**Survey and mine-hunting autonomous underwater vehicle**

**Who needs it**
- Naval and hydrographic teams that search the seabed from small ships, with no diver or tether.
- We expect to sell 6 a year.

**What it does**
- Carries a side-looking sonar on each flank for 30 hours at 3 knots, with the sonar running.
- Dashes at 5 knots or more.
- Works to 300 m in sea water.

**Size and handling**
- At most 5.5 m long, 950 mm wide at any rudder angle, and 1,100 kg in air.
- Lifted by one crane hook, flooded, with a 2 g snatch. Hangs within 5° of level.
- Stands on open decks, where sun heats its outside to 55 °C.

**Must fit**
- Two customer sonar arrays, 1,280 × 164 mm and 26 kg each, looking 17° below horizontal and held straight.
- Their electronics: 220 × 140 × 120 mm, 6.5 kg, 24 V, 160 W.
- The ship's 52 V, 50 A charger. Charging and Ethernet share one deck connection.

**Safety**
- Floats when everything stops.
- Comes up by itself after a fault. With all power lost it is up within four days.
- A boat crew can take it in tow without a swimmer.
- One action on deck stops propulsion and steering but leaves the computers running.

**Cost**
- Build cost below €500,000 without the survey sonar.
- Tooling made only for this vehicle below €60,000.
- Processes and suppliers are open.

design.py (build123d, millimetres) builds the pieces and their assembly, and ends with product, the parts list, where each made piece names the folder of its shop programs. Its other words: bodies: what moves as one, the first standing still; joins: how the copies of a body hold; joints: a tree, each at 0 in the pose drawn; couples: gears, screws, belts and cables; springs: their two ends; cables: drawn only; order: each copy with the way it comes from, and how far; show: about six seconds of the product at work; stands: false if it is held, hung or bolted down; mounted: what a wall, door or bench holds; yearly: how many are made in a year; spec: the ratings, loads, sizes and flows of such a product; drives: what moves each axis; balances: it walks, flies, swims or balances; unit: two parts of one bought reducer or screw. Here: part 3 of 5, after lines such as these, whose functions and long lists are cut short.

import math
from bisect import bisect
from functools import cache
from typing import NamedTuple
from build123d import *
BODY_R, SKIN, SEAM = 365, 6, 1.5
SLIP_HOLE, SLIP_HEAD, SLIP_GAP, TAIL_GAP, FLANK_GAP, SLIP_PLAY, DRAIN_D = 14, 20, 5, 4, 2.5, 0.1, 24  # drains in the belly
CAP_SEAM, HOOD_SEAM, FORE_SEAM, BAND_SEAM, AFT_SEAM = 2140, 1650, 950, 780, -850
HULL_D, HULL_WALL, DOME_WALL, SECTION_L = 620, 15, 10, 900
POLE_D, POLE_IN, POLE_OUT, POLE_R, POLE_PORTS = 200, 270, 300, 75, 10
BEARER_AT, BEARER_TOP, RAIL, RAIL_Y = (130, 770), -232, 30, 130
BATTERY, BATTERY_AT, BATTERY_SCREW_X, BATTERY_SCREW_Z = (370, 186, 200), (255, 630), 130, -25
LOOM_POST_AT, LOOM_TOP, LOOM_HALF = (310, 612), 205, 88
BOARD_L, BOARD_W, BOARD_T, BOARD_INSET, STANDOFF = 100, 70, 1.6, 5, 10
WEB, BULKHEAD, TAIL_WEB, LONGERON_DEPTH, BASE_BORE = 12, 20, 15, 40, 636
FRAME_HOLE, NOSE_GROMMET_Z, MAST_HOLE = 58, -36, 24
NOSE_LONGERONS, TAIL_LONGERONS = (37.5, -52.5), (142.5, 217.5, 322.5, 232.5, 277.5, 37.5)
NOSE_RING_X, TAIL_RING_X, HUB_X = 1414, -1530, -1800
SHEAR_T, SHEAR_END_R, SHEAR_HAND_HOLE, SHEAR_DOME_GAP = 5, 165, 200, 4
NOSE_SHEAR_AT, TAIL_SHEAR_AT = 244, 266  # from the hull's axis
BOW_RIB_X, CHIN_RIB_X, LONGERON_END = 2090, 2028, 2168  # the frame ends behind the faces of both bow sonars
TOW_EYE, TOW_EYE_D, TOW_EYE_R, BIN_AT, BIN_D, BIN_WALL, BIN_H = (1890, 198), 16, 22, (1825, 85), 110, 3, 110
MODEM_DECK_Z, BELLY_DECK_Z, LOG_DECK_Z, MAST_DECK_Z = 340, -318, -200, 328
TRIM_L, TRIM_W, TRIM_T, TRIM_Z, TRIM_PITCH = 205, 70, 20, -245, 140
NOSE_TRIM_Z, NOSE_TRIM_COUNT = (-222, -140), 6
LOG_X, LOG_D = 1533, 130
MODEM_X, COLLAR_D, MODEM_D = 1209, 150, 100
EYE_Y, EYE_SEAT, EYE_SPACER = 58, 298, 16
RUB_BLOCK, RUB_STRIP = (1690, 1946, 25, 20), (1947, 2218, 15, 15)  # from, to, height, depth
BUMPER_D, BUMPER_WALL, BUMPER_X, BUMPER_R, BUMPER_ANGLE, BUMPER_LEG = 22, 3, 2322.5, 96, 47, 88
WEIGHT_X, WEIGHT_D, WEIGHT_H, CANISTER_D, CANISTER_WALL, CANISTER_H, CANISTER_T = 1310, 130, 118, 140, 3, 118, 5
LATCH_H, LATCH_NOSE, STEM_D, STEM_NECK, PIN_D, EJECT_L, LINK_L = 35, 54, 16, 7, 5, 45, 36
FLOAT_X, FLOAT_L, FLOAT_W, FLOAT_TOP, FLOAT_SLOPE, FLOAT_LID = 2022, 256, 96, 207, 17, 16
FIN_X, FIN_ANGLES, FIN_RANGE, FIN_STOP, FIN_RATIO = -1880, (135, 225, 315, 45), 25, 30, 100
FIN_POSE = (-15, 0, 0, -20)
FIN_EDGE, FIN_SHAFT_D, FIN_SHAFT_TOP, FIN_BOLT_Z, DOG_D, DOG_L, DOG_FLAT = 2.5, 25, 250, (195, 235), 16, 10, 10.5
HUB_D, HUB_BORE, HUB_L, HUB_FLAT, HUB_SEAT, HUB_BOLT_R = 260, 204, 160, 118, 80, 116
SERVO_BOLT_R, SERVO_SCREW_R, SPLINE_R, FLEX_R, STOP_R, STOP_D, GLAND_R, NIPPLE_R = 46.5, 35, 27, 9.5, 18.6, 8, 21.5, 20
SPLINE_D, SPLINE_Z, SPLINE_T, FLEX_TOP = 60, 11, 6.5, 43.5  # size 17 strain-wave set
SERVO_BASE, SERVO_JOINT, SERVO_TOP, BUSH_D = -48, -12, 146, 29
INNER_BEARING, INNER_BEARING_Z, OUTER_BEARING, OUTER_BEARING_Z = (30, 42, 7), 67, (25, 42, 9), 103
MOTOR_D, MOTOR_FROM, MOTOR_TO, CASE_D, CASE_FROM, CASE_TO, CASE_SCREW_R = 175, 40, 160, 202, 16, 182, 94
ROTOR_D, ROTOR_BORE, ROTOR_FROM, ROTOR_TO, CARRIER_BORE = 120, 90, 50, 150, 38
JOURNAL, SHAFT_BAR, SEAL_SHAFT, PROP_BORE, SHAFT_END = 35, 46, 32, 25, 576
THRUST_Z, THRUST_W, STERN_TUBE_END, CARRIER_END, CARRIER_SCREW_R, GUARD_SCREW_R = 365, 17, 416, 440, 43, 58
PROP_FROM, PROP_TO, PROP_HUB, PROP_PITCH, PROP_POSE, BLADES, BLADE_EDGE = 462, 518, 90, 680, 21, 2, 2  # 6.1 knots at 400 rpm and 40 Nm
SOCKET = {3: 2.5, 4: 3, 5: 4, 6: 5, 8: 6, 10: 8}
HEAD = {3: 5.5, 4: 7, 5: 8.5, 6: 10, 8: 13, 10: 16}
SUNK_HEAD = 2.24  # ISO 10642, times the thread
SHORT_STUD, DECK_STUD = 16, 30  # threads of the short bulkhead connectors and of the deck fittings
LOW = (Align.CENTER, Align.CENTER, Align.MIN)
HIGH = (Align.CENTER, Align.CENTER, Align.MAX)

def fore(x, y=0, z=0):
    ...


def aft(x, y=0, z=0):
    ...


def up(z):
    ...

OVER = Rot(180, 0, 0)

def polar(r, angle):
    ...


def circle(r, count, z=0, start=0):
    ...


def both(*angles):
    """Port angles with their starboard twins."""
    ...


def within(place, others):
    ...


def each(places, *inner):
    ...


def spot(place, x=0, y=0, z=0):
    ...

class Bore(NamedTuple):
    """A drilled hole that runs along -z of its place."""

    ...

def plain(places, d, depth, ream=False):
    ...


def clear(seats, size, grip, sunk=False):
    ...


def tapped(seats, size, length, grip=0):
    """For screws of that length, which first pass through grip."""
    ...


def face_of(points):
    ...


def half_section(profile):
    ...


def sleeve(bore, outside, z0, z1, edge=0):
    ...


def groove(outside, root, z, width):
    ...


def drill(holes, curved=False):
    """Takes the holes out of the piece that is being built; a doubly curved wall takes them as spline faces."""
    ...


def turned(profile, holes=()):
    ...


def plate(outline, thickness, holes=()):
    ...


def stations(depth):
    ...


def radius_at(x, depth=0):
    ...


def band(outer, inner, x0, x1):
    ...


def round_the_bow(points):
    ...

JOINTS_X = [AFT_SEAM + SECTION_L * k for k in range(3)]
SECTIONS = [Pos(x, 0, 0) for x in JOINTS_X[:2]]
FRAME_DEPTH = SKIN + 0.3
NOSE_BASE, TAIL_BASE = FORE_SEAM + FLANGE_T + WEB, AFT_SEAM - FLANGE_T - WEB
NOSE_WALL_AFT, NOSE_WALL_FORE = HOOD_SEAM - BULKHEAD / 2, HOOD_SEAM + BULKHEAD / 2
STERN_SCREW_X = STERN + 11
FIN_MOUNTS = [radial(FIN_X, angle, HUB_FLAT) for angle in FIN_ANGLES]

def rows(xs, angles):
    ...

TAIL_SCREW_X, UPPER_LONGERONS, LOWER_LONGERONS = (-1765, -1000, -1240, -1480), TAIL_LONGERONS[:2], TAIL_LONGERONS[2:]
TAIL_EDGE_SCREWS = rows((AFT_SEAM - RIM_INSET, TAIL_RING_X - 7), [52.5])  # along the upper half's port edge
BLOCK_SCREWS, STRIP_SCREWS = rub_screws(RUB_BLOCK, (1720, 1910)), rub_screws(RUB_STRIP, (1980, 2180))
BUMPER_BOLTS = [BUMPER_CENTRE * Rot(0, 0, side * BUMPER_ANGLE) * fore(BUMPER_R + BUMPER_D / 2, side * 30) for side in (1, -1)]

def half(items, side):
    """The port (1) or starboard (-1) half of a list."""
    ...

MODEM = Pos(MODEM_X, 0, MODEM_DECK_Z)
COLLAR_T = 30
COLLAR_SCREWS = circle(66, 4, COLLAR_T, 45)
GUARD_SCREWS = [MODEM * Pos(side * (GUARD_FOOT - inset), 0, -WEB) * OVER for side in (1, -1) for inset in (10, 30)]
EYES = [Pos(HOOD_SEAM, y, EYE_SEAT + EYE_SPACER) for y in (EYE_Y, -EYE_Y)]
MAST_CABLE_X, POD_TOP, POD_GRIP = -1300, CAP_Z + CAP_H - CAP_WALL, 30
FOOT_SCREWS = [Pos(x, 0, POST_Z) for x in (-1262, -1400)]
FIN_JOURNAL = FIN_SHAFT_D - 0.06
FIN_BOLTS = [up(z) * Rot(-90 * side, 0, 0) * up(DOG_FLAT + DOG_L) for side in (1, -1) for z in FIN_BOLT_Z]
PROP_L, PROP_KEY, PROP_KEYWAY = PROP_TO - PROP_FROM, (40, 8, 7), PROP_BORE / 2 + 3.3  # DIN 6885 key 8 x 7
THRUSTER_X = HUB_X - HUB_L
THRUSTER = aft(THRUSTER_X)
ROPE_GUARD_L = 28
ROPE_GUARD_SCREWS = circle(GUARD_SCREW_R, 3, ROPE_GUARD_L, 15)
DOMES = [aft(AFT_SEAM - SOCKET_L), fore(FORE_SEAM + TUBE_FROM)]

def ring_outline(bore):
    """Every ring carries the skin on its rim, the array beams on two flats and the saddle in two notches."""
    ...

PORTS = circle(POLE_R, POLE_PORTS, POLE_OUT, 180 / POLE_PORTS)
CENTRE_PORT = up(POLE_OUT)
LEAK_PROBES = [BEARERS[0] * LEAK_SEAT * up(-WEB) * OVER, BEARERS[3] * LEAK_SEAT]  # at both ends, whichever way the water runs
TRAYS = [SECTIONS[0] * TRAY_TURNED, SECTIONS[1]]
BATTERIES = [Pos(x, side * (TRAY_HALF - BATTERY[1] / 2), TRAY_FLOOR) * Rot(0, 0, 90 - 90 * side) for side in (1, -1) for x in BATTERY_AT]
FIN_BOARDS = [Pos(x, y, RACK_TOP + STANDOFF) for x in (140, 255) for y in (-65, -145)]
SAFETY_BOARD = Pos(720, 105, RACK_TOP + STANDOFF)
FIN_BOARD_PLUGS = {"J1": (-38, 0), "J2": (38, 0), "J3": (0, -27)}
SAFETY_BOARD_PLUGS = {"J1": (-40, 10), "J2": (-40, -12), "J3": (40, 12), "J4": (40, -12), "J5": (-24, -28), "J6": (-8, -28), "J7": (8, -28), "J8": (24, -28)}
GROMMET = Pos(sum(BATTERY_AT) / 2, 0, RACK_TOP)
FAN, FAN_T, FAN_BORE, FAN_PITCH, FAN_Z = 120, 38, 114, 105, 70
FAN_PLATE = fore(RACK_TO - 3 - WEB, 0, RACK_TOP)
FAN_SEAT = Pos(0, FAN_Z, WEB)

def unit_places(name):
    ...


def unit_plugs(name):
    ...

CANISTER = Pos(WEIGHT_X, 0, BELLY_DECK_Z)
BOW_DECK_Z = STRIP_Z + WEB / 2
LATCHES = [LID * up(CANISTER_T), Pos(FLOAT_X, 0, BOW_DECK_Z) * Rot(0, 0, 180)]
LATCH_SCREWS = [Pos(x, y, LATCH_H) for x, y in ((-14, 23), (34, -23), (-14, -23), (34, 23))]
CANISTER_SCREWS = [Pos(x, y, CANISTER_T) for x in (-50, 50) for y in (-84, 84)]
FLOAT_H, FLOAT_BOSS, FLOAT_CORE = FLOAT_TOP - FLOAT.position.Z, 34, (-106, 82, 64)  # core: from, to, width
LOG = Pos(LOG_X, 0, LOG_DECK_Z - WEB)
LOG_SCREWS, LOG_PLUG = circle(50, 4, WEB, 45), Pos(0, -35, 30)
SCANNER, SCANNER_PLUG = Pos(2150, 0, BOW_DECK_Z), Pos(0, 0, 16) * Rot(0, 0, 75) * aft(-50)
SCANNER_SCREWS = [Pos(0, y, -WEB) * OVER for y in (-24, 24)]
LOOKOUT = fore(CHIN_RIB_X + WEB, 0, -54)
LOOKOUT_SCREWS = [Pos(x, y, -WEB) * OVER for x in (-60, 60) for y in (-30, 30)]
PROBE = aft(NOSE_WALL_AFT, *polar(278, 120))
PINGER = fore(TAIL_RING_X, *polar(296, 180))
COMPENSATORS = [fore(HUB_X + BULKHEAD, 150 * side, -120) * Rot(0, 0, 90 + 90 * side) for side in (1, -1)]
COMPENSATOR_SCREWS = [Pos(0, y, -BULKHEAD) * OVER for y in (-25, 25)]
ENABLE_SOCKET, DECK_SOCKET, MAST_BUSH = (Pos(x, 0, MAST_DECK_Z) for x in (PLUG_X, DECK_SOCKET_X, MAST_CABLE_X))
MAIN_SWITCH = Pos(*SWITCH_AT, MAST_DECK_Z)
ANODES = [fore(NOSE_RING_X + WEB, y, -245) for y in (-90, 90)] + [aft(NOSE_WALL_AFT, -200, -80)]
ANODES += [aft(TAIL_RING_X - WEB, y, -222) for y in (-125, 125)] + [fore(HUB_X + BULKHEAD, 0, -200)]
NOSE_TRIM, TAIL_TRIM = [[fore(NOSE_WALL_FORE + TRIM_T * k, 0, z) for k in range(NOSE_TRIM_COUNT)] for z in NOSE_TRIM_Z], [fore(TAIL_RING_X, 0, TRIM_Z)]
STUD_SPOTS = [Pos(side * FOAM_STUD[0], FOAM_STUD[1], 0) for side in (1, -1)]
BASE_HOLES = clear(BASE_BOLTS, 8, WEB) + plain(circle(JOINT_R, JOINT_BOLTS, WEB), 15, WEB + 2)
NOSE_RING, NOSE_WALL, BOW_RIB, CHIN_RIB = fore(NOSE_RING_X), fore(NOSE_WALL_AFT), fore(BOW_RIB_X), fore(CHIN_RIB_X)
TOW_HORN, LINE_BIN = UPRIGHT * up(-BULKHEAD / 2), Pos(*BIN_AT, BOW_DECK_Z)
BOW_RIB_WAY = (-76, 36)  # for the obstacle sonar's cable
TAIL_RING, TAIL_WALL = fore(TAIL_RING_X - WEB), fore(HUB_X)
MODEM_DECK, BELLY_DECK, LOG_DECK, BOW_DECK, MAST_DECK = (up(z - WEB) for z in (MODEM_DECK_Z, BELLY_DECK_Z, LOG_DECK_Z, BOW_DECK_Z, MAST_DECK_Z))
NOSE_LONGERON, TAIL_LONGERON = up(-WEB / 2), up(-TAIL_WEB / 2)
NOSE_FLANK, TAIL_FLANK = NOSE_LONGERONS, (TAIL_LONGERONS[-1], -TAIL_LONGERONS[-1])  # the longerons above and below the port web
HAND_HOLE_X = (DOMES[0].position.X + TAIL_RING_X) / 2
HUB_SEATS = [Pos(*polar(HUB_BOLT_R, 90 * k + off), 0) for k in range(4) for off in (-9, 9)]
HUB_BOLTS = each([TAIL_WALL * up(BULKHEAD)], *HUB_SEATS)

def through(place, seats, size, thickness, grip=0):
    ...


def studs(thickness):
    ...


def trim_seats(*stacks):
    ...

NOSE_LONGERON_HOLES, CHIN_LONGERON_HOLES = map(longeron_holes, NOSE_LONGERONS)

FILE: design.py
TOW_HORN_HOLES = [Bore(Pos(*TOW_EYE, BULKHEAD / 2) * turn * up(BULKHEAD / 2), TOW_EYE_D, depth, sink=TOW_EYE_D + 8) for turn, depth in ((Pos(), BULKHEAD + 2), (Rot(0, 0, 80) * OVER, 6))]
TAIL_LONGERON_HOLES = tapped(within(TAIL_LONGERON, rows(TAIL_SCREW_X, [0])), 6, 16, SKIN)
NOSE_RING_HOLES = tapped(within(NOSE_RING, rows([NOSE_RING_X + 7], both(0))), 6, 16, SKIN) + through(NOSE_RING, ANODES[:2], 8, WEB)
NOSE_WALL_HOLES = (
    tapped(within(NOSE_WALL, EYES), 8, 30, EYE_SPACER)
    + studs(BULKHEAD)
    + through(NOSE_WALL, ANODES[2:3], 8, BULKHEAD)
    + through(NOSE_WALL, [PROBE], 10, BULKHEAD)
    + through(NOSE_WALL, trim_seats(*NOSE_TRIM), 10, BULKHEAD, TRIM_T * NOSE_TRIM_COUNT)
)
CHIN_RIB_HOLES = clear(within(CHIN_RIB, each([LOOKOUT], *LOOKOUT_SCREWS)), 6, WEB)
TAIL_RING_HOLES = (
    studs(WEB)
    + through(TAIL_RING, ANODES[3:5], 8, WEB)
    + through(TAIL_RING, [PINGER], 10, WEB)
    + tapped(within(TAIL_RING, TAIL_EDGE_SCREWS[1:]), 6, 16, SKIN)
    + through(TAIL_RING, trim_seats(TAIL_TRIM), 10, WEB, TRIM_T * len(TAIL_TRIM))
)
TAIL_WALL_HOLES = (
    clear(within(TAIL_WALL, HUB_BOLTS), 8, BULKHEAD)
    + clear(within(TAIL_WALL, each(COMPENSATORS, *COMPENSATOR_SCREWS)), 6, BULKHEAD)
    + through(TAIL_WALL, ANODES[5:], 8, BULKHEAD)
)
MODEM_DECK_HOLES = through(MODEM_DECK, each([MODEM], *COLLAR_SCREWS), 5, WEB, COLLAR_T) + clear(within(MODEM_DECK, GUARD_SCREWS), 5, WEB)
BELLY_DECK_HOLES = through(BELLY_DECK, each([CANISTER], *CANISTER_SCREWS), 6, WEB, CANISTER_T)
LOG_DECK_HOLES = clear(within(LOG_DECK, each([LOG], *LOG_SCREWS)), 6, WEB)
MAST_DECK_HOLES = through(MAST_DECK, FOOT_SCREWS, 8, WEB, WEB) + through(MAST_DECK, [ENABLE_SOCKET, MAIN_SWITCH], 16, WEB) + through(MAST_DECK, [DECK_SOCKET], 20, WEB)
BOW_DECK_HOLES = (
    tapped(within(BOW_DECK, BLOCK_SCREWS), 5, 35, RUB_BLOCK[3] + SKIN)
    + tapped(within(BOW_DECK, STRIP_SCREWS), 5, 35, RUB_STRIP[3] + SKIN)
    + tapped(within(BOW_DECK, BUMPER_BOLTS), 5, 40, BUMPER_D + SKIN)
    + through(BOW_DECK, each(LATCHES[1:], *LATCH_SCREWS), 5, WEB, LATCH_H)
    + clear(within(BOW_DECK, each([SCANNER], *SCANNER_SCREWS)), 6, WEB)
    + plain(within(BOW_DECK, each([LINE_BIN], *circle(BIN_D / 4, 4))), 5, WEB + 2)
)


def make_base_ring():
    """Its large holes pass over the heads of the hull's bolts."""
    return plate(ring_outline(BASE_BORE), WEB, BASE_HOLES)


def make_nose_longeron():
    return plate(band(FRAME_DEPTH, FRAME_DEPTH + LONGERON_DEPTH, NOSE_BASE, LONGERON_END), WEB, NOSE_LONGERON_HOLES)


def make_chin_longeron():
    return plate(band(FRAME_DEPTH, FRAME_DEPTH + LONGERON_DEPTH, NOSE_BASE, CHIN_RIB_X), WEB, CHIN_LONGERON_HOLES)


def make_tail_longeron():
    return plate(band(FRAME_DEPTH, FRAME_DEPTH + LONGERON_DEPTH, HUB_X + BULKHEAD, TAIL_BASE), TAIL_WEB, TAIL_LONGERON_HOLES)


def shear_web(flank, longeron_t, at, base, ring, dome, hand_hole=0):
    """It drops between two longerons, whose slant leaves a groove for the weld. One notch clears the dome, the other passes cables and a hand."""
    lean = math.radians(flank[0] - flank[1]) / 2
    with BuildSketch() as outline:
        with Locations(((base + ring) / 2, 0)):
            Rectangle(abs(ring - base), round(2 * at * math.tan(lean) - longeron_t / math.cos(lean) - 0.1, 1))
        with Locations((dome.position.X, 0)):
            Circle(round(math.sqrt((HULL_D / 2 + SHEAR_DOME_GAP) ** 2 - at**2)), mode=Mode.SUBTRACT)
        with Locations((ring, 0)):
            Circle(SHEAR_END_R, mode=Mode.SUBTRACT)
        if hand_hole:
            with Locations((HAND_HOLE_X, 0)):
                Circle(hand_hole / 2, mode=Mode.SUBTRACT)
    return plate(outline.sketch, SHEAR_T)


def make_nose_web():
    return shear_web(NOSE_FLANK, WEB, NOSE_SHEAR_AT, NOSE_BASE, NOSE_RING_X, DOMES[1])


def make_tail_web():
    return shear_web(TAIL_FLANK, TAIL_WEB, TAIL_SHEAR_AT, TAIL_BASE, TAIL_RING_X, DOMES[0], SHEAR_HAND_HOLE)


def slotted_disc(x, longerons=(), web=WEB):
    """A frame that fits the skin at its narrow side x, with a slot for each longeron."""
    with BuildSketch() as disc:
        Circle(round(radius_at(x, FRAME_DEPTH), 1))
        for angle in longerons:
            with Locations(Rot(0, 0, angle) * Pos(round(radius_at(x, FRAME_DEPTH + LONGERON_DEPTH) - 0.05, 1), 0)):
                Rectangle(2 * LONGERON_DEPTH, web + 0.4, align=(Align.MIN, Align.CENTER), mode=Mode.SUBTRACT)
    return disc.sketch


def opening(radius, z0, z1):
    with BuildSketch() as window:
        Circle(radius)
        with Locations((0, (z0 + z1) / 2)):
            Rectangle(3 * radius, z1 - z0, mode=Mode.INTERSECT)
        fillet([v for v in window.vertices() if abs(v.Y) > 1], 20)
    return window.sketch


def make_nose_ring():
    with BuildSketch() as outline:
        add(slotted_disc(NOSE_RING_X + WEB, both(*NOSE_LONGERONS)))
        add(opening(290, LOG_DECK_Z + 6, 280), mode=Mode.SUBTRACT)
    return plate(outline.sketch, WEB, NOSE_RING_HOLES)


def make_nose_bulkhead():
    with BuildSketch() as outline:
        add(slotted_disc(NOSE_WALL_FORE, both(*NOSE_LONGERONS)))
        with Locations((0, EYE_SEAT + 20)):
            Rectangle(300, 40, mode=Mode.SUBTRACT)
        with Locations((0, NOSE_GROMMET_Z)), GridLocations(100, 0, 3, 1):
            Circle(FRAME_HOLE / 2, mode=Mode.SUBTRACT)
        with Locations((0, 150)):
            Circle(80, mode=Mode.SUBTRACT)
    return plate(outline.sketch, BULKHEAD, NOSE_WALL_HOLES)


def make_upper_bow_rib():
    """The float stands in its gap."""
    with BuildSketch() as outline:
        add(slotted_disc(BOW_RIB_X + WEB, both(NOSE_LONGERONS[0])))
        with Locations((0, BOW_DECK_Z)):
            Rectangle(2 * BODY_R, FLOAT_H, align=(Align.CENTER, Align.MIN), mode=Mode.INTERSECT)
        with Locations((0, FLOAT_TOP)):
            RectangleRounded(FLOAT_W, 2 * FLOAT_H + 20, 12, mode=Mode.SUBTRACT)
        with Locations(BOW_RIB_WAY):
            Circle(10, mode=Mode.SUBTRACT)
    return plate(outline.sketch, WEB)


def make_lower_bow_rib():
    """Carries the forward sonar on its face."""
    with BuildSketch() as outline:
        add(slotted_disc(CHIN_RIB_X + WEB))
        with Locations((0, BOW_DECK_Z - WEB)):
            Rectangle(2 * BODY_R, BODY_R, align=(Align.CENTER, Align.MAX), mode=Mode.INTERSECT)
        with Locations((0, LOOKOUT.position.Z)):
            Circle(30, mode=Mode.SUBTRACT)
    return plate(outline.sketch, WEB, CHIN_RIB_HOLES)


def make_tow_horn():
    """The recovery line's strong point, on the centre line in the mouth of the recess: a haul from level ahead to upright clears the skin."""
    x, z = TOW_EYE
    with BuildSketch() as outline:
        Polygon((NOSE_WALL_FORE, BOW_DECK_Z), (NOSE_WALL_FORE + 40, BOW_DECK_Z), (x + 12, z - 16), (x + 6, z + 19), (NOSE_WALL_FORE, EYE_SEAT - 12), align=None)
        with Locations(TOW_EYE):
            Circle(TOW_EYE_R)
        with Locations((NOSE_WALL_FORE, 150)):
            SlotOverall(220, 150, mode=Mode.SUBTRACT)
    return plate(outline.sketch, BULKHEAD, TOW_HORN_HOLES)


def make_line_bin():
    """Holds the recovery line, flaked down behind the recess."""
    return turned(sleeve(BIN_D - 2 * BIN_WALL, BIN_D, 0, BIN_H))


def make_tail_ring():
    with BuildSketch() as outline:
        add(slotted_disc(TAIL_RING_X - WEB, TAIL_LONGERONS, TAIL_WEB))
        add(opening(255, -180, 90), mode=Mode.SUBTRACT)
        Rectangle(FRAME_HOLE + 32, 380)
        Circle(FRAME_HOLE / 2, mode=Mode.SUBTRACT)
        with Locations((0, 195)):
            Circle(75, mode=Mode.SUBTRACT)
    return plate(outline.sketch, WEB, TAIL_RING_HOLES)


def make_tail_bulkhead():
    with BuildSketch() as outline:
        add(slotted_disc(HUB_X))
        Circle(HUB_BORE / 2 - 6, mode=Mode.SUBTRACT)
        with Locations([polar(200, angle) for angle in (8, 90, 172)]):
            Circle(38, mode=Mode.SUBTRACT)
        with Locations(STUD_SPOTS):
            Circle(30, mode=Mode.SUBTRACT)
    return plate(outline.sketch, BULKHEAD, TAIL_WALL_HOLES)


def deck(x0, x1, width, windows, holes):
    with BuildSketch() as outline:
        with Locations(((x0 + x1) / 2, 0)):
            Rectangle(x1 - x0, width)
        for x, y, d in windows:
            with Locations((x, y)):
                Circle(d / 2, mode=Mode.SUBTRACT)
    return plate(outline.sketch, WEB, holes)


def make_modem_deck():
    return deck(NOSE_BASE, NOSE_RING_X, COLLAR_D, [(MODEM_X, 0, 81)], MODEM_DECK_HOLES)


def make_belly_deck():
    return deck(NOSE_BASE, NOSE_RING_X, 204, [(WEIGHT_X, 0, CANISTER_D), (1100, 0, 120)], BELLY_DECK_HOLES)


def make_log_deck():
    return deck(NOSE_RING_X + WEB, NOSE_WALL_AFT, 150, [(LOG_X, LOG_PLUG.position.Y, 24)], LOG_DECK_HOLES)


def make_mast_deck():
    return deck(TAIL_RING_X, TAIL_BASE, 130, [(MAST_CABLE_X, 0, MAST_HOLE)], MAST_DECK_HOLES)


def make_bow_deck():
    """Carries the strips, the bumper, the line's bin, the float's latch and the obstacle sonar."""
    rim = [Vector(p.X, math.sqrt(p.Y**2 - BOW_DECK_Z**2)) for p in stations(FRAME_DEPTH)[::6] if p.X > HOOD_SEAM - 40 and p.Y > 2 * BOW_DECK_Z]
    tip = next(p.X for p in stations(FRAME_DEPTH)[::-1] if p.Y > BOW_DECK_Z)
    with BuildSketch() as outline:
        with BuildLine():
            edge = Spline(round_the_bow(rim + [Vector(tip - 0.3, 0)]))
            Line(edge @ 1, edge @ 0)
        make_face()
        split(bisect_by=Plane.YZ.offset(NOSE_WALL_FORE))
        with Locations((1785, -110)):
            RectangleRounded(180, 160, 50, mode=Mode.SUBTRACT)
    return plate(outline.sketch, WEB, BOW_DECK_HOLES)


# ---------------------------------------------------------------- tail hub and fin actuators

HUB = aft(HUB_X) * Rot(0, 0, 45)
FINS = [mount * Rot(0, 0, angle) for mount, angle in zip(FIN_MOUNTS, FIN_POSE)]
SERVO_FLANGE = 10
SERVO_BOLTS = circle(SERVO_BOLT_R, 4, SERVO_FLANGE, 45)
SERVO_SCREWS = each(circle(SERVO_SCREW_R, 4, SERVO_BASE, 45), OVER)
SPLINE_SCREWS = each(circle(SPLINE_R, 6, 3, 30), OVER)
FLEX_SCREWS = each(circle(FLEX_R, 6, FLEX_TOP - 3), OVER)
THRUSTER_BOLTS = each([up(CASE_FROM)], *HUB_SEATS)
GLAND, OIL_NIPPLE = (Pos(x, 0, SERVO_BASE) * OVER for x in (GLAND_R, -NIPPLE_R))
ENCODER_Z, COLLAR_Z, COLLAR_TOP, BUSH_FLANGE, BUSH_L = 49, 57, 65, 3, 8
BLEED = fore(36, 0, ENCODER_Z - 4)
STOP_PIN, STOP_L = aft(-STOP_R, 0, COLLAR_Z + 0.5 + STOP_D / 2), 18
SHAFT_SEALS, BEARING_TOP = (121, 131), OUTER_BEARING_Z + OUTER_BEARING[2]
CLIP_Z = SERVO_TOP + BUSH_FLANGE + 0.3
SERVO_BEARINGS = (SERVO_BASE + 5, 3)
SERVO_STATOR, SERVO_ROTOR, WAVE_Z = (-30, -14), (-29, -15), (12, 20)
SERVO_WINDING = 3
CAN_FLOOR, CAN_WAY_FLOOR = SERVO_STATOR[0] - SERVO_WINDING - 1, SERVO_BASE + 10

HUB_DRUM = sleeve(HUB_BORE, HUB_D, 0, HUB_L, 1)
HUB_END_HOLES = tapped(within(HUB, HUB_BOLTS), 8, 35, BULKHEAD) + tapped(within(HUB, each([THRUSTER], *THRUSTER_BOLTS)), 8, 30, CASE_FROM)
HUB_FLAT_HOLES = tapped(within(HUB, each(FIN_MOUNTS, *SERVO_BOLTS)), 5, 20, SERVO_FLANGE)

ACTUATOR_HOUSING = [
    (SPLINE_D, SERVO_JOINT, 1), (HUB_SEAT - 0.05, SERVO_JOINT, 1), (HUB_SEAT - 0.05, 0), (106, 0, 0.5), (106, SERVO_FLANGE, 0.5), (72, SERVO_FLANGE),
    (72, 88, 4), (56, 88), (56, BEARING_TOP + 6, 2), (46, BEARING_TOP + 6), (46, SERVO_TOP, 1), (BUSH_D, SERVO_TOP, 0.6), (BUSH_D, SERVO_TOP - BUSH_L - 1),
    (25.1, SERVO_TOP - BUSH_L - 1, 0.5), (25.1, BEARING_TOP + 1, 1.5), (38, BEARING_TOP + 1), (38, BEARING_TOP), (OUTER_BEARING[1] - 0.01, BEARING_TOP),
    (INNER_BEARING[1] - 0.01, INNER_BEARING_Z - 1, 0.6), (46, INNER_BEARING_Z - 1), (46, ENCODER_Z + 5), (48, ENCODER_Z + 5),  # warmed to 90 C, it drops over the bearings
    (48, SPLINE_Z + SPLINE_T, 0.4), (SPLINE_D, SPLINE_Z + SPLINE_T),
]
WIRE_WAY = Pos(SPLINE_R, 0, 0) * OVER
ACTUATOR_HOUSING_HOLES = (
    clear(SERVO_BOLTS, 5, SERVO_FLANGE)
    + tapped(SERVO_SCREWS, 4, 45, SERVO_JOINT - SERVO_BASE)
    + tapped(SPLINE_SCREWS, 3, 20, SPLINE_Z + SPLINE_T - 3)
    + plain([up(SPLINE_Z + SPLINE_T) * WIRE_WAY], 3.4, ENCODER_Z - 4 - SPLINE_Z - SPLINE_T)
    + [Bore(BLEED, 4.2, 14, 5, 9.6, 5 * SUNK_HEAD)]
    + plain([STOP_PIN * up(36 - STOP_R)], STOP_D, 16, ream=True)
)
ACTUATOR_CAN = [
    (0, SERVO_BASE), (79, SERVO_BASE, 1), (79, SERVO_JOINT, 0.5), (SPLINE_D - 0.05, SERVO_JOINT), *groove(SPLINE_D - 0.05, 56.8, -8, 2.8),
    (SPLINE_D - 0.05, -3, 1), (50.04, -3, 0.5), (50.04, SERVO_STATOR[0]), (47, SERVO_STATOR[0]), (47, CAN_FLOOR),
    (16.02, CAN_FLOOR, 0.4), (16.02, SERVO_BEARINGS[0] - 0.3), (13, SERVO_BEARINGS[0] - 0.3), (13, SERVO_BASE + 4), (0, SERVO_BASE + 4),  # floating seat
]
ACTUATOR_CAN_HOLES = clear(SERVO_SCREWS, 4, SERVO_JOINT - SERVO_BASE) + tapped([GLAND], 12, 10.5) + tapped([OIL_NIPPLE], 6, 10.5)
# The wet cable's ten cores lie in a trench of the floor, walled off from the rotor, and rise side by side in a flute behind the stator.
# Above it they end in two plugs, for motor and encoder, on a guard whose sleeve covers the rotor shaft.
CAN_WAY_W, CAN_WAY_ANGLE = 11, 40
TROUGH_R, TROUGH_FLOOR, TROUGH_TOP = 20.5, SERVO_STATOR[1] + 1.5, 2.3
WIRE_GUARD = [(31, SERVO_STATOR[1]), (49.6, SERVO_STATOR[1], 0.4), (49.6, TROUGH_FLOOR), (34, TROUGH_FLOOR), (34, TROUGH_TOP), (31, TROUGH_TOP, 0.5)]
SERVO_PLUG, SERVO_PLUG_ANGLE = (5.5, 14, 8), 65
ENCODER_PLUG, MOTOR_PLUG, STATOR_LEADS = (Rot(0, 0, angle) * Pos(TROUGH_R, 0, TROUGH_FLOOR) for angle in (SERVO_PLUG_ANGLE, -SERVO_PLUG_ANGLE, -2 * SERVO_PLUG_ANGLE))
BEARING_PLATE = [(15.99, 3, 0.4), (SPLINE_D - 0.04, 3, 0.5), (SPLINE_D - 0.04, SPLINE_Z, 0.5), (13, SPLINE_Z, 0.3), (13, 8), (15.99, 8)]
BEARING_PLATE_HOLES = clear(SPLINE_SCREWS + [up(3) * WIRE_WAY], 3, SPLINE_Z - 3)
ROTOR_FLAT = 3.2
ROTOR_SHAFT = [
    (0, SERVO_BEARINGS[0]), (8.005, SERVO_BEARINGS[0], 0.5), (8.005, SERVO_BASE + 10), (10, SERVO_BASE + 10), (10, SERVO_ROTOR[0] - 2), (24, SERVO_ROTOR[0] - 2, 0.3),
    (24, SERVO_ROTOR[0], 0.3), (19.96, SERVO_ROTOR[0]), (19.96, SERVO_ROTOR[1], 0.5), (10, SERVO_ROTOR[1]), (10, 3), (8.005, 3), (8.005, WAVE_Z[1], 0.5), (0, WAVE_Z[1]),
]
FIN_SHAFT = [
    (0, FLEX_TOP - 2.5), (9.97, FLEX_TOP - 2.5, 0.4), (9.97, FLEX_TOP), (27.96, FLEX_TOP, 0.5), (27.96, COLLAR_Z), (44, COLLAR_Z, 0.3), (44, COLLAR_TOP, 0.3),
    (33, COLLAR_TOP), (33, INNER_BEARING_Z), (INNER_BEARING[0] + 0.005, INNER_BEARING_Z), (INNER_BEARING[0] + 0.005, INNER_BEARING_Z + 8), (29.4, INNER_BEARING_Z + 9),
    (29.4, OUTER_BEARING_Z, 0.3), (OUTER_BEARING[0] + 0.005, OUTER_BEARING_Z), (OUTER_BEARING[0] + 0.005, BEARING_TOP + 0.5), (FIN_JOURNAL, BEARING_TOP + 1.5),
    *groove(FIN_JOURNAL, 20.3, SHAFT_SEALS[0], 4), *groove(FIN_JOURNAL, 20.3, SHAFT_SEALS[1], 4),
    *groove(FIN_JOURNAL, 23.9, CLIP_Z + 0.65, 1.3), (FIN_JOURNAL, FIN_SHAFT_TOP, 1.5), (0, FIN_SHAFT_TOP),  # DIN 471 groove
]
FIN_SHAFT_HOLES = tapped(FLEX_SCREWS, 5, 12, 3) + tapped(half(FIN_BOLTS, 1), 6, DOG_L + 2 * DOG_FLAT + 1, DOG_L)

BUSH_BORE, BUSH_FIT = FIN_SHAFT_D + 0.16, BUSH_D + 0.08  # the bore closes to 25.07 in its seat; it keeps grit from the seals
FIN_BUSH = [(BUSH_BORE, -BUSH_FLANGE, 0.6), (33, -BUSH_FLANGE), (33, 0), (BUSH_FIT, 0), (BUSH_FIT, BUSH_L, 0.6), (BUSH_BORE, BUSH_L, 0.4)]


def make_tail_hub():
    with BuildPart() as hub:
        revolve(half_section(HUB_DRUM), Axis.Z)
        with Locations(within(HUB, FIN_MOUNTS)):
            Box(2 * HUB_L, HUB_D, 30, align=LOW, mode=Mode.SUBTRACT)
            CounterSinkHole(HUB_SEAT / 2, HUB_SEAT / 2 + 1, 40, 90)
        drill(HUB_END_HOLES + HUB_FLAT_HOLES)
    return hub.part


def make_actuator_housing():
    return turned(ACTUATOR_HOUSING, ACTUATOR_HOUSING_HOLES)


def can_way():
    with BuildSketch() as slot:
        with BuildLine(mode=Mode.PRIVATE):
            middle = CenterArc((0, 0), GLAND_R, -CAN_WAY_ANGLE / 2, CAN_WAY_ANGLE)
        SlotArc(middle, CAN_WAY_W)
    return slot.sketch


def make_actuator_can():
    with BuildPart() as can:
        revolve(half_section(ACTUATOR_CAN), Axis.Z)
        extrude(up(CAN_WAY_FLOOR) * can_way(), amount=-SERVO_BASE, dir=(0, 0, 1), mode=Mode.SUBTRACT)
        drill(ACTUATOR_CAN_HOLES)
    return can.part


def make_wire_guard():
    return turned(WIRE_GUARD, plain([STATOR_LEADS], 4, 2))


def make_actuator_plug():
    with BuildPart() as pair:
        Box(*SERVO_PLUG, align=LOW)
    return pair.part


def make_bearing_plate():
    return turned(BEARING_PLATE, BEARING_PLATE_HOLES)


def make_rotor_shaft():
    with BuildPart() as shaft:
        revolve(half_section(ROTOR_SHAFT), Axis.Z)
        with Locations((ROTOR_FLAT + 5, 0, WAVE_Z[0])):
            Box(10, 10, 10, align=LOW, mode=Mode.SUBTRACT)
    return shaft.part


def stop_notch():
    """The gap in the shaft's collar in which the stop pin stands."""
    with BuildSketch() as notch:
        fan = lambda r, way: [polar(r, 180 + way * FIN_STOP * k / 3) for k in range(-3, 4)]
        Polygon(*fan(STOP_R + 10, 1), *fan(STOP_R + 2.2, -1), align=None)
        offset(amount=STOP_D / 2)
    return notch.sketch


def make_fin_shaft():
    with BuildPart() as shaft:
        revolve(half_section(FIN_SHAFT), Axis.Z)
        extrude(up(COLLAR_Z - 1) * stop_notch(), amount=INNER_BEARING_Z - COLLAR_Z, dir=(0, 0, 1), mode=Mode.SUBTRACT)
        with Locations(FIN_BOLTS):
            Cylinder(DOG_D / 2 + 0.2, 2 * DOG_L, mode=Mode.SUBTRACT)
        drill(FIN_SHAFT_HOLES)
    return shaft.part


def make_fin_bush():
    return turned(FIN_BUSH)


def make_circular_spline():
    return turned(sleeve(44, SPLINE_D, SPLINE_Z, SPLINE_Z + SPLINE_T, 0.4), clear(circle(SPLINE_R, 12, SPLINE_Z + SPLINE_T), 3, SPLINE_T))


def make_flexspline():
    return turned([(41.4, SPLINE_Z + 0.5), (43.6, SPLINE_Z + 0.5), (43.6, FLEX_TOP, 1), (10, FLEX_TOP, 0.4), (10, FLEX_TOP - 3), (41.4, FLEX_TOP - 3)], clear(FLEX_SCREWS, 5, 3))


def make_wave_generator():
    with BuildPart() as cam:
        with BuildSketch(up(WAVE_Z[0])):
            Circle(20.5)
            with BuildSketch(mode=Mode.SUBTRACT):
                Circle(4.02)
                split(bisect_by=Plane.YZ.offset(ROTOR_FLAT + 0.02), keep=Keep.BOTTOM)
        extrude(amount=WAVE_Z[1] - WAVE_Z[0])
    return cam.part


def make_circlip():
    with BuildPart() as clip:
        with BuildSketch(up(CLIP_Z)):
            Circle(15.5)
            Circle(23.9 / 2, mode=Mode.SUBTRACT)
            Rectangle(20, 3, align=(Align.MIN, Align.CENTER), mode=Mode.SUBTRACT)
        extrude(amount=1.2)
    return clip.part


# ---------------------------------------------------------------- thruster

CASE_SPIGOT, CASE_GROOVE = MOTOR_D - 0.06, 170.2
CASE_SEALS = (CASE_FROM + 7, CASE_TO - 7)
THRUST_END = THRUST_Z + 2 * THRUST_W
CARRIER_SEAL, SEAL_FACE, PROP_SHOULDER = STERN_TUBE_END - 5, 428, PROP_FROM - 8
COVER_SCREWS = each(circle(CASE_SCREW_R, 8, -4, 22.5), OVER)
STERN_SCREWS = circle(CASE_SCREW_R, 8, CASE_TO + 14, 22.5)
CARRIER_SCREWS = circle(CARRIER_SCREW_R, 6, CARRIER_END, 45)
POWER_PORT, RESOLVER_PORT, OIL_PORT = (Pos(*at, -4) * OVER for at in ((0, -64), (-56, 0), (64, 0)))
WELL_R, WELL_FLOOR, COVER_FACE = (39, 79), 10, 31  # a ring-shaped well in the cover holds the leads' slack
# The roller bearing floats within itself, so a circlip holds its outer ring against the cover's shoulder: DIN 472 for a 62 bore
FLOATING_BEARING, BEARING_BOSS_D, BEARING_BOSS_TOP = (JOURNAL, 62, 14), 76, 37
BORE_CLIP_Z, BORE_CLIP_T, BORE_CLIP_W, BORE_GROOVE_D, BORE_GROOVE_W = CASE_FROM + FLOATING_BEARING[2], 2, 5.5, 65, 2.15
RESOLVER_WAY, RESOLVER_WAY_L = Pos(0, WELL_R[0], 20) * Rot(-45, 0, 0), 18.4
ROTOR_KEY, ROTOR_KEY_Z, PROP_KEY_Z = (56, 10, 8), 100, (PROP_FROM + PROP_TO) / 2  # DIN 6885 key 10 x 8
ROTOR_KEY_AT = Pos(CARRIER_BORE / 2 - 5, 0, ROTOR_KEY_Z) * Rot(0, 90, 0)
PROP_KEY_AT = Pos(PROP_BORE / 2 - 4, 0, PROP_KEY_Z) * Rot(0, 90, 0)
ROTOR_KEYWAY = CARRIER_BORE / 2 + 3.3

MOTOR_COVER = [
    (0, -14), (76, -14, 2), (76, -4), (HUB_BORE - 0.08, -4, 1), (HUB_BORE - 0.08, 0), (HUB_D, 0, 1), (HUB_D, CASE_FROM, 1), (CASE_SPIGOT, CASE_FROM),
    *groove(CASE_SPIGOT, CASE_GROOVE, CASE_SEALS[0], 4), (CASE_SPIGOT, COVER_FACE, 1), (BEARING_BOSS_D, COVER_FACE), (BEARING_BOSS_D, BEARING_BOSS_TOP, 0.5),
    (61.99, BEARING_BOSS_TOP, 1), (61.99, CASE_FROM), (52.04, CASE_FROM, 0.5), (52.04, -3), (46, -3), (46, -6), (0, -6),
]
MOTOR_COVER_HOLES = (
    clear(THRUSTER_BOLTS, 8, CASE_FROM) + clear(COVER_SCREWS, 6, CASE_FROM + 4) + plain([RESOLVER_WAY * up(2)], 3, RESOLVER_WAY_L + 5)
    + tapped([POWER_PORT], 20, SHORT_STUD) + tapped([RESOLVER_PORT], 16, SHORT_STUD) + [Bore(OIL_PORT, 5, SHORT_STUD, 6, 11)]
)
MOTOR_CASE = [
    (MOTOR_D, CASE_FROM, 1), (CASE_D, CASE_FROM, 1), (CASE_D, CASE_TO, 1), (MOTOR_D, CASE_TO, 1),
    (MOTOR_D, MOTOR_TO + 5), (MOTOR_D - 7, MOTOR_TO + 5), (MOTOR_D - 7, MOTOR_TO), (MOTOR_D, MOTOR_TO),
]
MOTOR_CASE_HOLES = tapped(COVER_SCREWS, 6, 30, CASE_FROM + 4) + tapped(STERN_SCREWS, 6, 25, 14)
STERN_TUBE = [
    (64, CASE_TO - 15, 1), (CASE_SPIGOT, CASE_TO - 15, 1), *groove(CASE_SPIGOT, CASE_GROOVE, CASE_SEALS[1], 4), (CASE_SPIGOT, CASE_TO), (CASE_D, CASE_TO, 0.5),
    (CASE_D, CASE_TO + 14, 1), (124, CASE_TO + 14), (100, CASE_TO + 40), (100, STERN_TUBE_END, 1), (72, STERN_TUBE_END, 1), (72, THRUST_Z), (64, THRUST_Z),
]
STERN_BLEED = Pos(0, 50, THRUST_Z - 12) * Rot(-90, 0, 0)
STERN_TUBE_HOLES = clear(STERN_SCREWS, 6, 14) + tapped(CARRIER_SCREWS, 5, 35, CARRIER_END - STERN_TUBE_END) + [Bore(STERN_BLEED, 4.2, 20, 5, 9.6, 5 * SUNK_HEAD)]
CONE = [round(2 * radius_at(THRUSTER_X - z, FRAME_DEPTH), 1) for z in (STERN_TUBE_END + 6, CARRIER_END)]
SEAL_CARRIER = [
    (60, THRUST_END, 0.5), (71.95, THRUST_END, 1), *groove(71.95, 68.8, CARRIER_SEAL, 2.8), (71.95, STERN_TUBE_END), (CONE[0], STERN_TUBE_END, 0.5), (CONE[0], STERN_TUBE_END + 6),
    (CONE[1], CARRIER_END), (34, CARRIER_END, 0.5), (34, SEAL_FACE + 8), (48, SEAL_FACE + 8), (48, SEAL_FACE, 1), (60, SEAL_FACE),
]
SEAL_CARRIER_HOLES = (
    clear(CARRIER_SCREWS, 5, CARRIER_END - STERN_TUBE_END)
    + tapped(each([up(CARRIER_END)], *ROPE_GUARD_SCREWS), 5, 40, ROPE_GUARD_L)
    + tapped(within(THRUSTER, rows([STERN_SCREW_X], (0, 90, 180, 270))), 6, 16, SKIN)
)
PROP_SHAFT = [
    (0, -3), (19.96, -3, 1), (19.96, 13), (26, 13), (26, CASE_FROM), (JOURNAL + 0.01, CASE_FROM, 1), (JOURNAL + 0.01, 30),
    (CARRIER_BORE - 0.06, 30, 0.3), (CARRIER_BORE - 0.06, ROTOR_TO + 4),
    (SHAFT_BAR, ROTOR_TO + 4, 0.5), (SHAFT_BAR, THRUST_Z, 0.5), (JOURNAL + 0.01, THRUST_Z), (JOURNAL + 0.01, THRUST_END - 3),
    (32.6, THRUST_END - 3), (32.6, THRUST_END), (JOURNAL, THRUST_END), (JOURNAL, THRUST_END + 10, 1), (SEAL_SHAFT, THRUST_END + 10),
    (SEAL_SHAFT, PROP_SHOULDER - 2), (SEAL_SHAFT - 1.4, PROP_SHOULDER),  # a 20 degree lead-in for the seal's bellows
    (PROP_BORE - 0.06, PROP_SHOULDER), (PROP_BORE - 0.06, PROP_TO - 5, 1), (17.6, PROP_TO - 5), (17.6, PROP_TO - 1),
    (20, PROP_TO - 1), (20, SHAFT_END, 1.5), (0, SHAFT_END),
]
ROTOR_CARRIER = [
    (CARRIER_BORE, ROTOR_FROM, 0.5), (ROTOR_BORE - 0.05, ROTOR_FROM, 1), (ROTOR_BORE - 0.05, ROTOR_TO),
    (100, ROTOR_TO, 0.5), (100, ROTOR_TO + 4, 0.5), (CARRIER_BORE, ROTOR_TO + 4, 1),
]


ROTOR_SPACER = [(CARRIER_BORE + 0.1, 30, 0.3), (43, 30), (43, 33), (50, 37), (50, ROTOR_FROM, 0.5), (CARRIER_BORE + 0.1, ROTOR_FROM, 0.3)]

THRUST_RING = [(PROP_BORE, PROP_SHOULDER), (52, PROP_SHOULDER, 0.5), (52, PROP_FROM, 0.5), (PROP_BORE, PROP_FROM, 0.5)]


def make_thrust_ring():
    """Spreads the nut's pull, 25 kN at 100 Nm, from the shaft's shoulder over the propeller's hub."""
    return turned(THRUST_RING)


def make_rotor_spacer():
    return turned(ROTOR_SPACER)


def make_motor_cover():
    with BuildPart() as cover:
        revolve(half_section(MOTOR_COVER), Axis.Z)
        revolve(half_section(sleeve(2 * WELL_R[0], 2 * WELL_R[1], WELL_FLOOR, COVER_FACE + 1)), Axis.Z, mode=Mode.SUBTRACT)
        revolve(half_section(sleeve(0, BORE_GROOVE_D, BORE_CLIP_Z, BORE_CLIP_Z + BORE_GROOVE_W)), Axis.Z, mode=Mode.SUBTRACT)
        drill(MOTOR_COVER_HOLES)
    return cover.part


def make_bearing_circlip():
    with BuildPart() as clip:
        with BuildSketch(up(BORE_CLIP_Z)):
            Circle(BORE_GROOVE_D / 2)
            Circle(BORE_GROOVE_D / 2 - BORE_CLIP_W, mode=Mode.SUBTRACT)
            Rectangle(BORE_GROOVE_D, 14, align=(Align.MIN, Align.CENTER), mode=Mode.SUBTRACT)
        extrude(amount=BORE_CLIP_T)
    return clip.part


def make_motor_case():
    return turned(MOTOR_CASE, MOTOR_CASE_HOLES)


def make_stern_tube():
    return turned(STERN_TUBE, STERN_TUBE_HOLES)


def make_seal_carrier():
    return turned(SEAL_CARRIER, SEAL_CARRIER_HOLES)


def make_key(length, width, height):
    with BuildPart() as key:
        with BuildSketch():
            SlotOverall(length, width)
        extrude(amount=height)
    return key.part


def make_propeller_shaft():
    with BuildPart() as shaft:
        revolve(half_section(PROP_SHAFT), Axis.Z)
        add([ROTOR_KEY_AT * make_key(*ROTOR_KEY), PROP_KEY_AT * make_key(*PROP_KEY)], mode=Mode.SUBTRACT)
    return shaft.part


def make_rotor_carrier():
    with BuildPart() as carrier:
        revolve(half_section(ROTOR_CARRIER), Axis.Z)
        with Locations(up(ROTOR_FROM)):
            Box(ROTOR_KEYWAY, ROTOR_KEY[1], 200, align=(Align.MIN, Align.CENTER, Align.MIN), mode=Mode.SUBTRACT)
    return carrier.part


def make_stator(bore, outside, z0, z1, winding):
    """A laminated core with its end windings."""
    return turned([(bore, z0), (bore + 3, z0), (bore + 3, z0 - winding), (outside - 10, z0 - winding), (outside - 10, z0), (outside, z0, 0.4), (outside, z1, 0.4), (bore, z1)])


def make_lock_nut():
    with BuildPart() as nut:
        revolve(half_section([(JOURNAL, 0), (44, 0), (52, 2), (52, 9), (JOURNAL, 9)]), Axis.Z)
        with PolarLocations(26, 4):
            Box(4, 5, 20, mode=Mode.SUBTRACT)
    return nut.part


# ---------------------------------------------------------------- standard parts


def make_ring(bore, outside, z0, z1, edge=0.3):
    return turned(sleeve(bore, outside, z0, z1, edge))


def make_inner_ring(bore, outside, width):
    return make_ring(bore, bore + 0.32 * (outside - bore), 0, width)


def make_outer_ring(bore, outside, width):
    return make_ring(bore + 0.32 * (outside - bore) + 0.4, outside, 0, width)


def make_o_ring(bore, cord):
    with BuildPart() as ring:
        Torus((bore + cord) / 2, cord / 2)
    return ring.part


def hexagon(flats, z):
    return face_of([(*polar(flats / math.sqrt(3), 60 * k), z) for k in range(6)])


def shank(d, length):
    return [(0, -length), (d, -length, d / 10)]


def make_cap_screw(d, length):
    with BuildPart() as screw:
        revolve(half_section(shank(d, length) + [(d, 0), (HEAD[d], 0), (HEAD[d], d), (0, d)]), Axis.Z)
        extrude(hexagon(SOCKET[d], d / 2), amount=d, mode=Mode.SUBTRACT)
    return screw.part


def make_sunk_screw(d, length):
    with BuildPart() as screw:
        revolve(half_section(shank(d, length) + [(d, (1 - SUNK_HEAD) * d / 2), (SUNK_HEAD * d, 0), (0, 0)]), Axis.Z)
        extrude(hexagon(round(0.62 * d), -0.4 * d), amount=d, mode=Mode.SUBTRACT)
    return screw.part


def make_set_screw(d, length):
    with BuildPart() as screw:
        revolve(half_section(shank(d, length) + [(d, 0), (0, 0)]), Axis.Z)
        extrude(hexagon(d / 2, -d / 2), amount=d, mode=Mode.SUBTRACT)
    return screw.part


def make_wafer_screw(length, head=SLIP_HEAD):
    with BuildPart() as screw:
        revolve(half_section(shank(6, length) + [(6, 0), (head, 0), (head, 1.8, 1), (0, 1.8)]), Axis.Z)
        extrude(hexagon(3, -0.5), amount=3, mode=Mode.SUBTRACT)
    return screw.part


def make_stub_screw():
    with BuildPart() as screw:
        revolve(half_section([(0, -13), (0.6, -13), (2.9, -10.7), (2.9, 0), (5.5, 0), (5.5, 2.4, 1), (0, 2.4)]), Axis.Z)
        with Locations(up(2.4), up(2.4) * Rot(0, 0, 90)):
            Box(3, 0.7, 3, mode=Mode.SUBTRACT)
    return screw.part


def make_fitting(d, length, flats, height, body=None, bore=0):
    """A thread under a hexagon: a bolt, or with a body (diameter, length) a connector, gland or nipple."""
    with BuildPart() as fitting:
        revolve(half_section(shank(d, length) + [(d, 0), (0, 0)]), Axis.Z)
        extrude(hexagon(flats, 0), amount=height)
        if body:
            revolve(half_section(sleeve(0, body[0], height, height + body[1])), Axis.Z)
        if bore:
            Hole(bore / 2)
    return fitting.part


CONNECTOR_L, DRY_PLUG_L = 52, 50


def make_connector(d, flats, height, body, length=CONNECTOR_L):
    """A bulkhead connector with its wet plug outside and its dry plug inside."""
    with BuildPart() as connector:
        add(make_fitting(d, POLE_OUT - POLE_IN + 1, flats, height, (body, length - height)))
        Cylinder(d / 2 - 1.5, DRY_PLUG_L, align=HIGH)
    return connector.part


def make_short_connector():
    return make_fitting(16, SHORT_STUD, 24, 10, (22, CONNECTOR_L - 10))


def make_gland():
    with BuildPart() as gland:
        revolve(half_section([(0, -8), (12, -8), (12, 5.5), (16.7, 5.5), (16.7, 16), (12, 22), (0, 22)]), Axis.Z)
        extrude(hexagon(15, 0), amount=3.5)
        Hole(3)
    return gland.part


def make_nut(d, flats, height, collar):
    with BuildPart() as nut:
        extrude(hexagon(flats, 0), amount=height)
        Cylinder(0.44 * flats, height + collar, align=LOW)
        Hole(d / 2)
    return nut.part


STANDOFF_HOLES = tapped([up(STANDOFF)], 3, 5.5)


def make_standoff():
    with BuildPart() as post:
        add(make_fitting(3, 5, 5.5, STANDOFF))
        drill(STANDOFF_HOLES)
    return post.part


# ---------------------------------------------------------------- cables and hoses

AFLOAT = up(BODY_R)
POWER, SIGNAL, WET, HOSE = "orange rubber", "grey rubber", "black rubber", "white rubber"
# Service loops: 400 or more of slack in each dome, and 700 between the racks, so that a dome stands off and a tray comes out still plugged
MID_BIGHT, DOME_BIGHT, BIGHT_FLOOR = (42.5, 72), (915, 1075), -190  # middle and half width; stations from the middle joint
AFT_PORTS = dict(zip(("enable plug", "deck socket", "mast", "relief valve", "main switch", "fin 4", "fin 3", "resolver", "fin 2", "fin 1"), each(DOMES[:1], *PORTS)))
FORE_PORTS = dict(zip(("port array", "depth", "modem", "probe", "starboard array", "obstacle sonar", "forward sonar", "log", "weight", "float"), each(DOMES[1:], *PORTS)))
PORT = {**AFT_PORTS, **FORE_PORTS, "thruster": DOMES[0] * CENTRE_PORT, "vacuum": DOMES[1] * CENTRE_PORT}
WET_CONNECTORS = [at for name, at in PORT.items() if name not in ("relief valve", "deck socket", "depth", "thruster", "vacuum")]
DRY_END = PORT | dict(zip(("charge plus", "charge minus", "deck Ethernet"), each([PORT["deck socket"]], *circle(4.2, 3))))


def lead(d, finish, *corners, bend=4):
    """A cable through its corners, each rounded to bend diameters."""
    points = [Vector(corner) for corner in corners]
    runs = [b - a for a, b in zip(points, points[1:])]
    room = [run.length * (0.98 if k in (0, len(runs) - 1) else 0.49) for k, run in enumerate(runs)]
    path = [(points[0], runs[0])]
    for k, corner in enumerate(points[1:-1]):
        back = min(bend * d * math.tan(math.radians(runs[k].get_angle(runs[k + 1]) / 2)) + d, room[k], room[k + 1])
        path += [(corner - runs[k].normalized() * back, runs[k]), (corner + runs[k + 1].normalized() * back, runs[k + 1])]
    path.append((points[-1], runs[-1]))
    return {"d": d, "finish": finish, "through": [["hull", spot(AFLOAT, *p), run.normalized()] for p, run in path]}


def plug(name, number, copy=0):
    return unit_places(name)[copy] * unit_plugs(name)[number]


def fin_plug(k, name):
    return SECTIONS[0] * FIN_BOARDS[k] * Pos(*FIN_BOARD_PLUGS[name], BOARD_T)


def safety_plug(name):
    return SECTIONS[1] * SAFETY_BOARD * Pos(*SAFETY_BOARD_PLUGS[name], BOARD_T)


def bight(x0, x1, y, z, end):
    """A service loop that hangs between two stations and rises to end; the leads of higher layers lie inside it."""
    inset = math.copysign(z - LOOM_TOP, x1 - x0)
    x0, x1, low = x0 + inset, x1 - inset, BIGHT_FLOOR + z - LOOM_TOP
    return [(x0, y, z), (x0, y, low), (x1, y, low), (x1, *end)]


def loom(side, finish, links):
    """Each lead rises from its plug to a lane of its own on the posts, the thickest lowest: power to port, signals to starboard."""
    leads, taken, floor, layer = [], LOOM_HALF, LOOM_TOP, 0
    for d, start, end in sorted(links, key=lambda link: -link[0]):
        if taken + d > LOOM_HALF:
            taken, floor, layer = 1, floor + layer + 0.5, d
        y, z, a = side * (taken + d / 2), floor + d / 2, start.position
        taken += d + 0.5
        b = spot(DRY_END[end], z=-DRY_PLUG_L) if isinstance(end, str) else end.position
        along, middle = math.copysign(1, b.X - a.X), JOINTS_X[1]
        lane = bight(*[MID_BIGHT[0] + along * k * MID_BIGHT[1] for k in (-1, 1)], y, z, (y, z)) if (a.X - middle) * (b.X - middle) < 0 else []
        if isinstance(end, str):
            lane += bight(*[middle + along * x for x in DOME_BIGHT], y, z, (b.Y, b.Z))
        else:
            lane += [(b.X - along * 90, y, z)] * (along * (b.X - (lane[-1][0] if lane else a.X + 90)) > 170) + [(b.X, b.Y, z)]
        lane = [(a.X + along * 90, y, z)] * (along * (lane[0][0] - a.X) > 200) + lane
        leads.append(lead(d, finish, a, (a.X, a.Y, z), *lane, b))
    return leads


def poles(d, start, end):
    """Plus and minus as two single cores."""
    return [(d, start * Pos(0, y, 0), end * Pos(0, y, 0)) for y in (-5, 5)]


def battery_leads():
    leads = []
    for copy, section in enumerate(SECTIONS):
        for k, module in enumerate(each([section], *BATTERIES)):
            middle, hole, end = module.position, (section * GROMMET).position, plug("Fuse box", k, copy).position
            a, b, z = math.copysign(1, middle.X - hole.X), math.copysign(1, middle.Y), middle.Z + BATTERY[2] + 9
            x, y, top = hole.X + 6 * a, 6 * b, 166 + 10 * k
            leads.append(lead(10, POWER, (middle.X - 25 * a, middle.Y, z), (middle.X - 70 * a, middle.Y, z), (x, y, z), (x, y, top), (end.X, end.Y, top), end))
    return leads


def dry_leads():
    power = [
        (16, plug("Thruster drive", 0), "thruster"),
        *poles(10, plug("Fuse box", 4), plug("Branch fuses", 3)),
        *poles(10, plug("Fuse box", 4, 1), plug("Branch fuses", 2)),
        *poles(10, plug("Branch fuses", 0), plug("Contactor", 0)),
        *poles(10, plug("Contactor", 1), plug("Thruster drive", 3)),
        (10, plug("Branch fuses", 1), plug("Converter", 0)),
        *poles(7, plug("Converter", 1), plug("Breaker unit", 11)),
        *[(7, plug("Fuse box", 5) * Pos(0, y, 0), f"charge {pole}") for y, pole in ((-5, "plus"), (5, "minus"))],
        (11, plug("Fuse box", 7), plug("Fuse box", 5, 1)),
        *[(6, plug("Breaker unit", k), fin_plug(k, "J1")) for k in range(4)],
        *[(5, plug("Breaker unit", 4 + k), plug("Computer", 0, k)) for k in range(2)],
        (5, plug("Breaker unit", 6), plug("Inertial unit", 0)),
        (6, plug("Breaker unit", 7), plug("Sonar electronics", 0)),
        (5, plug("Breaker unit", 8), plug("Network switch", 0)),
        (5, plug("Breaker unit", 9), safety_plug("J1")),
        (5, plug("Breaker unit", 12), plug("Reserve battery", 1)),
        (5, plug("Reserve battery", 0), safety_plug("J2")),
        (5, safety_plug("J3"), "weight"),
        (5, safety_plug("J4"), "float"),
        (4, safety_plug("J5"), plug("Contactor", 2)),
        (4, safety_plug("J6"), "enable plug"),
        (4, safety_plug("J8"), "mast"),
    ]
    signals = [
        *[(6, fin_plug(k, "J2"), f"fin {k + 1}") for k in range(4)],
        *[(4, fin_plug(k, "J3"), f"fin {k + 1}") for k in range(4)],
        (5, plug("Thruster drive", 1), "resolver"),
        (5, plug("Computer", 1), plug("Thruster drive", 2)),
        (5, plug("Computer", 2), plug("Breaker unit", 10)),
        (5, plug("Computer", 3), "mast"),
        (4, plug("Converter", 2), "main switch"),
        (4, plug("Contactor", 3), plug("Breaker unit", 13)),
        *[(4, plug("Fuse box", 6, k), plug("Computer", 6, k)) for k in range(2)],
        (5, plug("Network switch", 5), "deck Ethernet"),
        *[(5, plug("Computer", 7, k), plug("Network switch", 1 + k)) for k in range(2)],
        (5, plug("Inertial unit", 1), plug("Network switch", 3)),
        (5, plug("Sonar electronics", 1), plug("Network switch", 4)),
        (6, plug("Sonar electronics", 2), "port array"),
        (6, plug("Sonar electronics", 3), "starboard array"),
        (5, plug("Inertial unit", 2), "log"),
        *[(5, plug("Computer", 1 + k, 1), name) for k, name in enumerate(("modem", "probe", "depth", "obstacle sonar", "forward sonar"))],
    ]
    signals += [(3, plug("Breaker unit", 4 + k) * Pos(0, 7, 0), tray * FAN_PLATE * FAN_SEAT * Pos(0, FAN / 2, FAN_T / 2)) for k, tray in enumerate(TRAYS)]
    return battery_leads() + loom(1, POWER, power) + loom(-1, SIGNAL, signals) + leak_leads()


def leak_leads():
    """Both drop from the fore rack's end; the aft probe's runs under the trays."""
    a, (rear, front), x, z = safety_plug("J7").position, (spot(at, z=22) for at in LEAK_PROBES), FORE_SEAM - 20, BEARER_TOP + 2
    return [
        lead(3, SIGNAL, a, (a.X, a.Y, 100), (x, a.Y, 100), (x, 0, front.Z), front),
        lead(3, SIGNAL, a, (a.X, a.Y, 106), (x + 6, a.Y, 106), (x + 6, 20, z), (rear.X - 25, 20, z), (rear.X - 25, 0, rear.Z), rear),
    ]


def wet_lead(d, port, run, *corners, **more):
    return lead(d, WET, spot(PORT[port], z=CONNECTOR_L), spot(PORT[port], z=CONNECTOR_L + run), *corners, **more)


def onto(place, z, run):
    return spot(place, z=z + run), spot(place, z=z)


def nose_grommet(y):
    return (NOSE_WALL_AFT - 40, y, NOSE_GROMMET_Z), (NOSE_WALL_FORE + 40, y, NOSE_GROMMET_Z)


def tail_grommet(port):
    """The cables pass it as they leave the dome, drawn together."""
    _, y, z = PORT[port].position / 4
    return (TAIL_RING_X + 50, y, z), (TAIL_RING_X - 60, y, z)
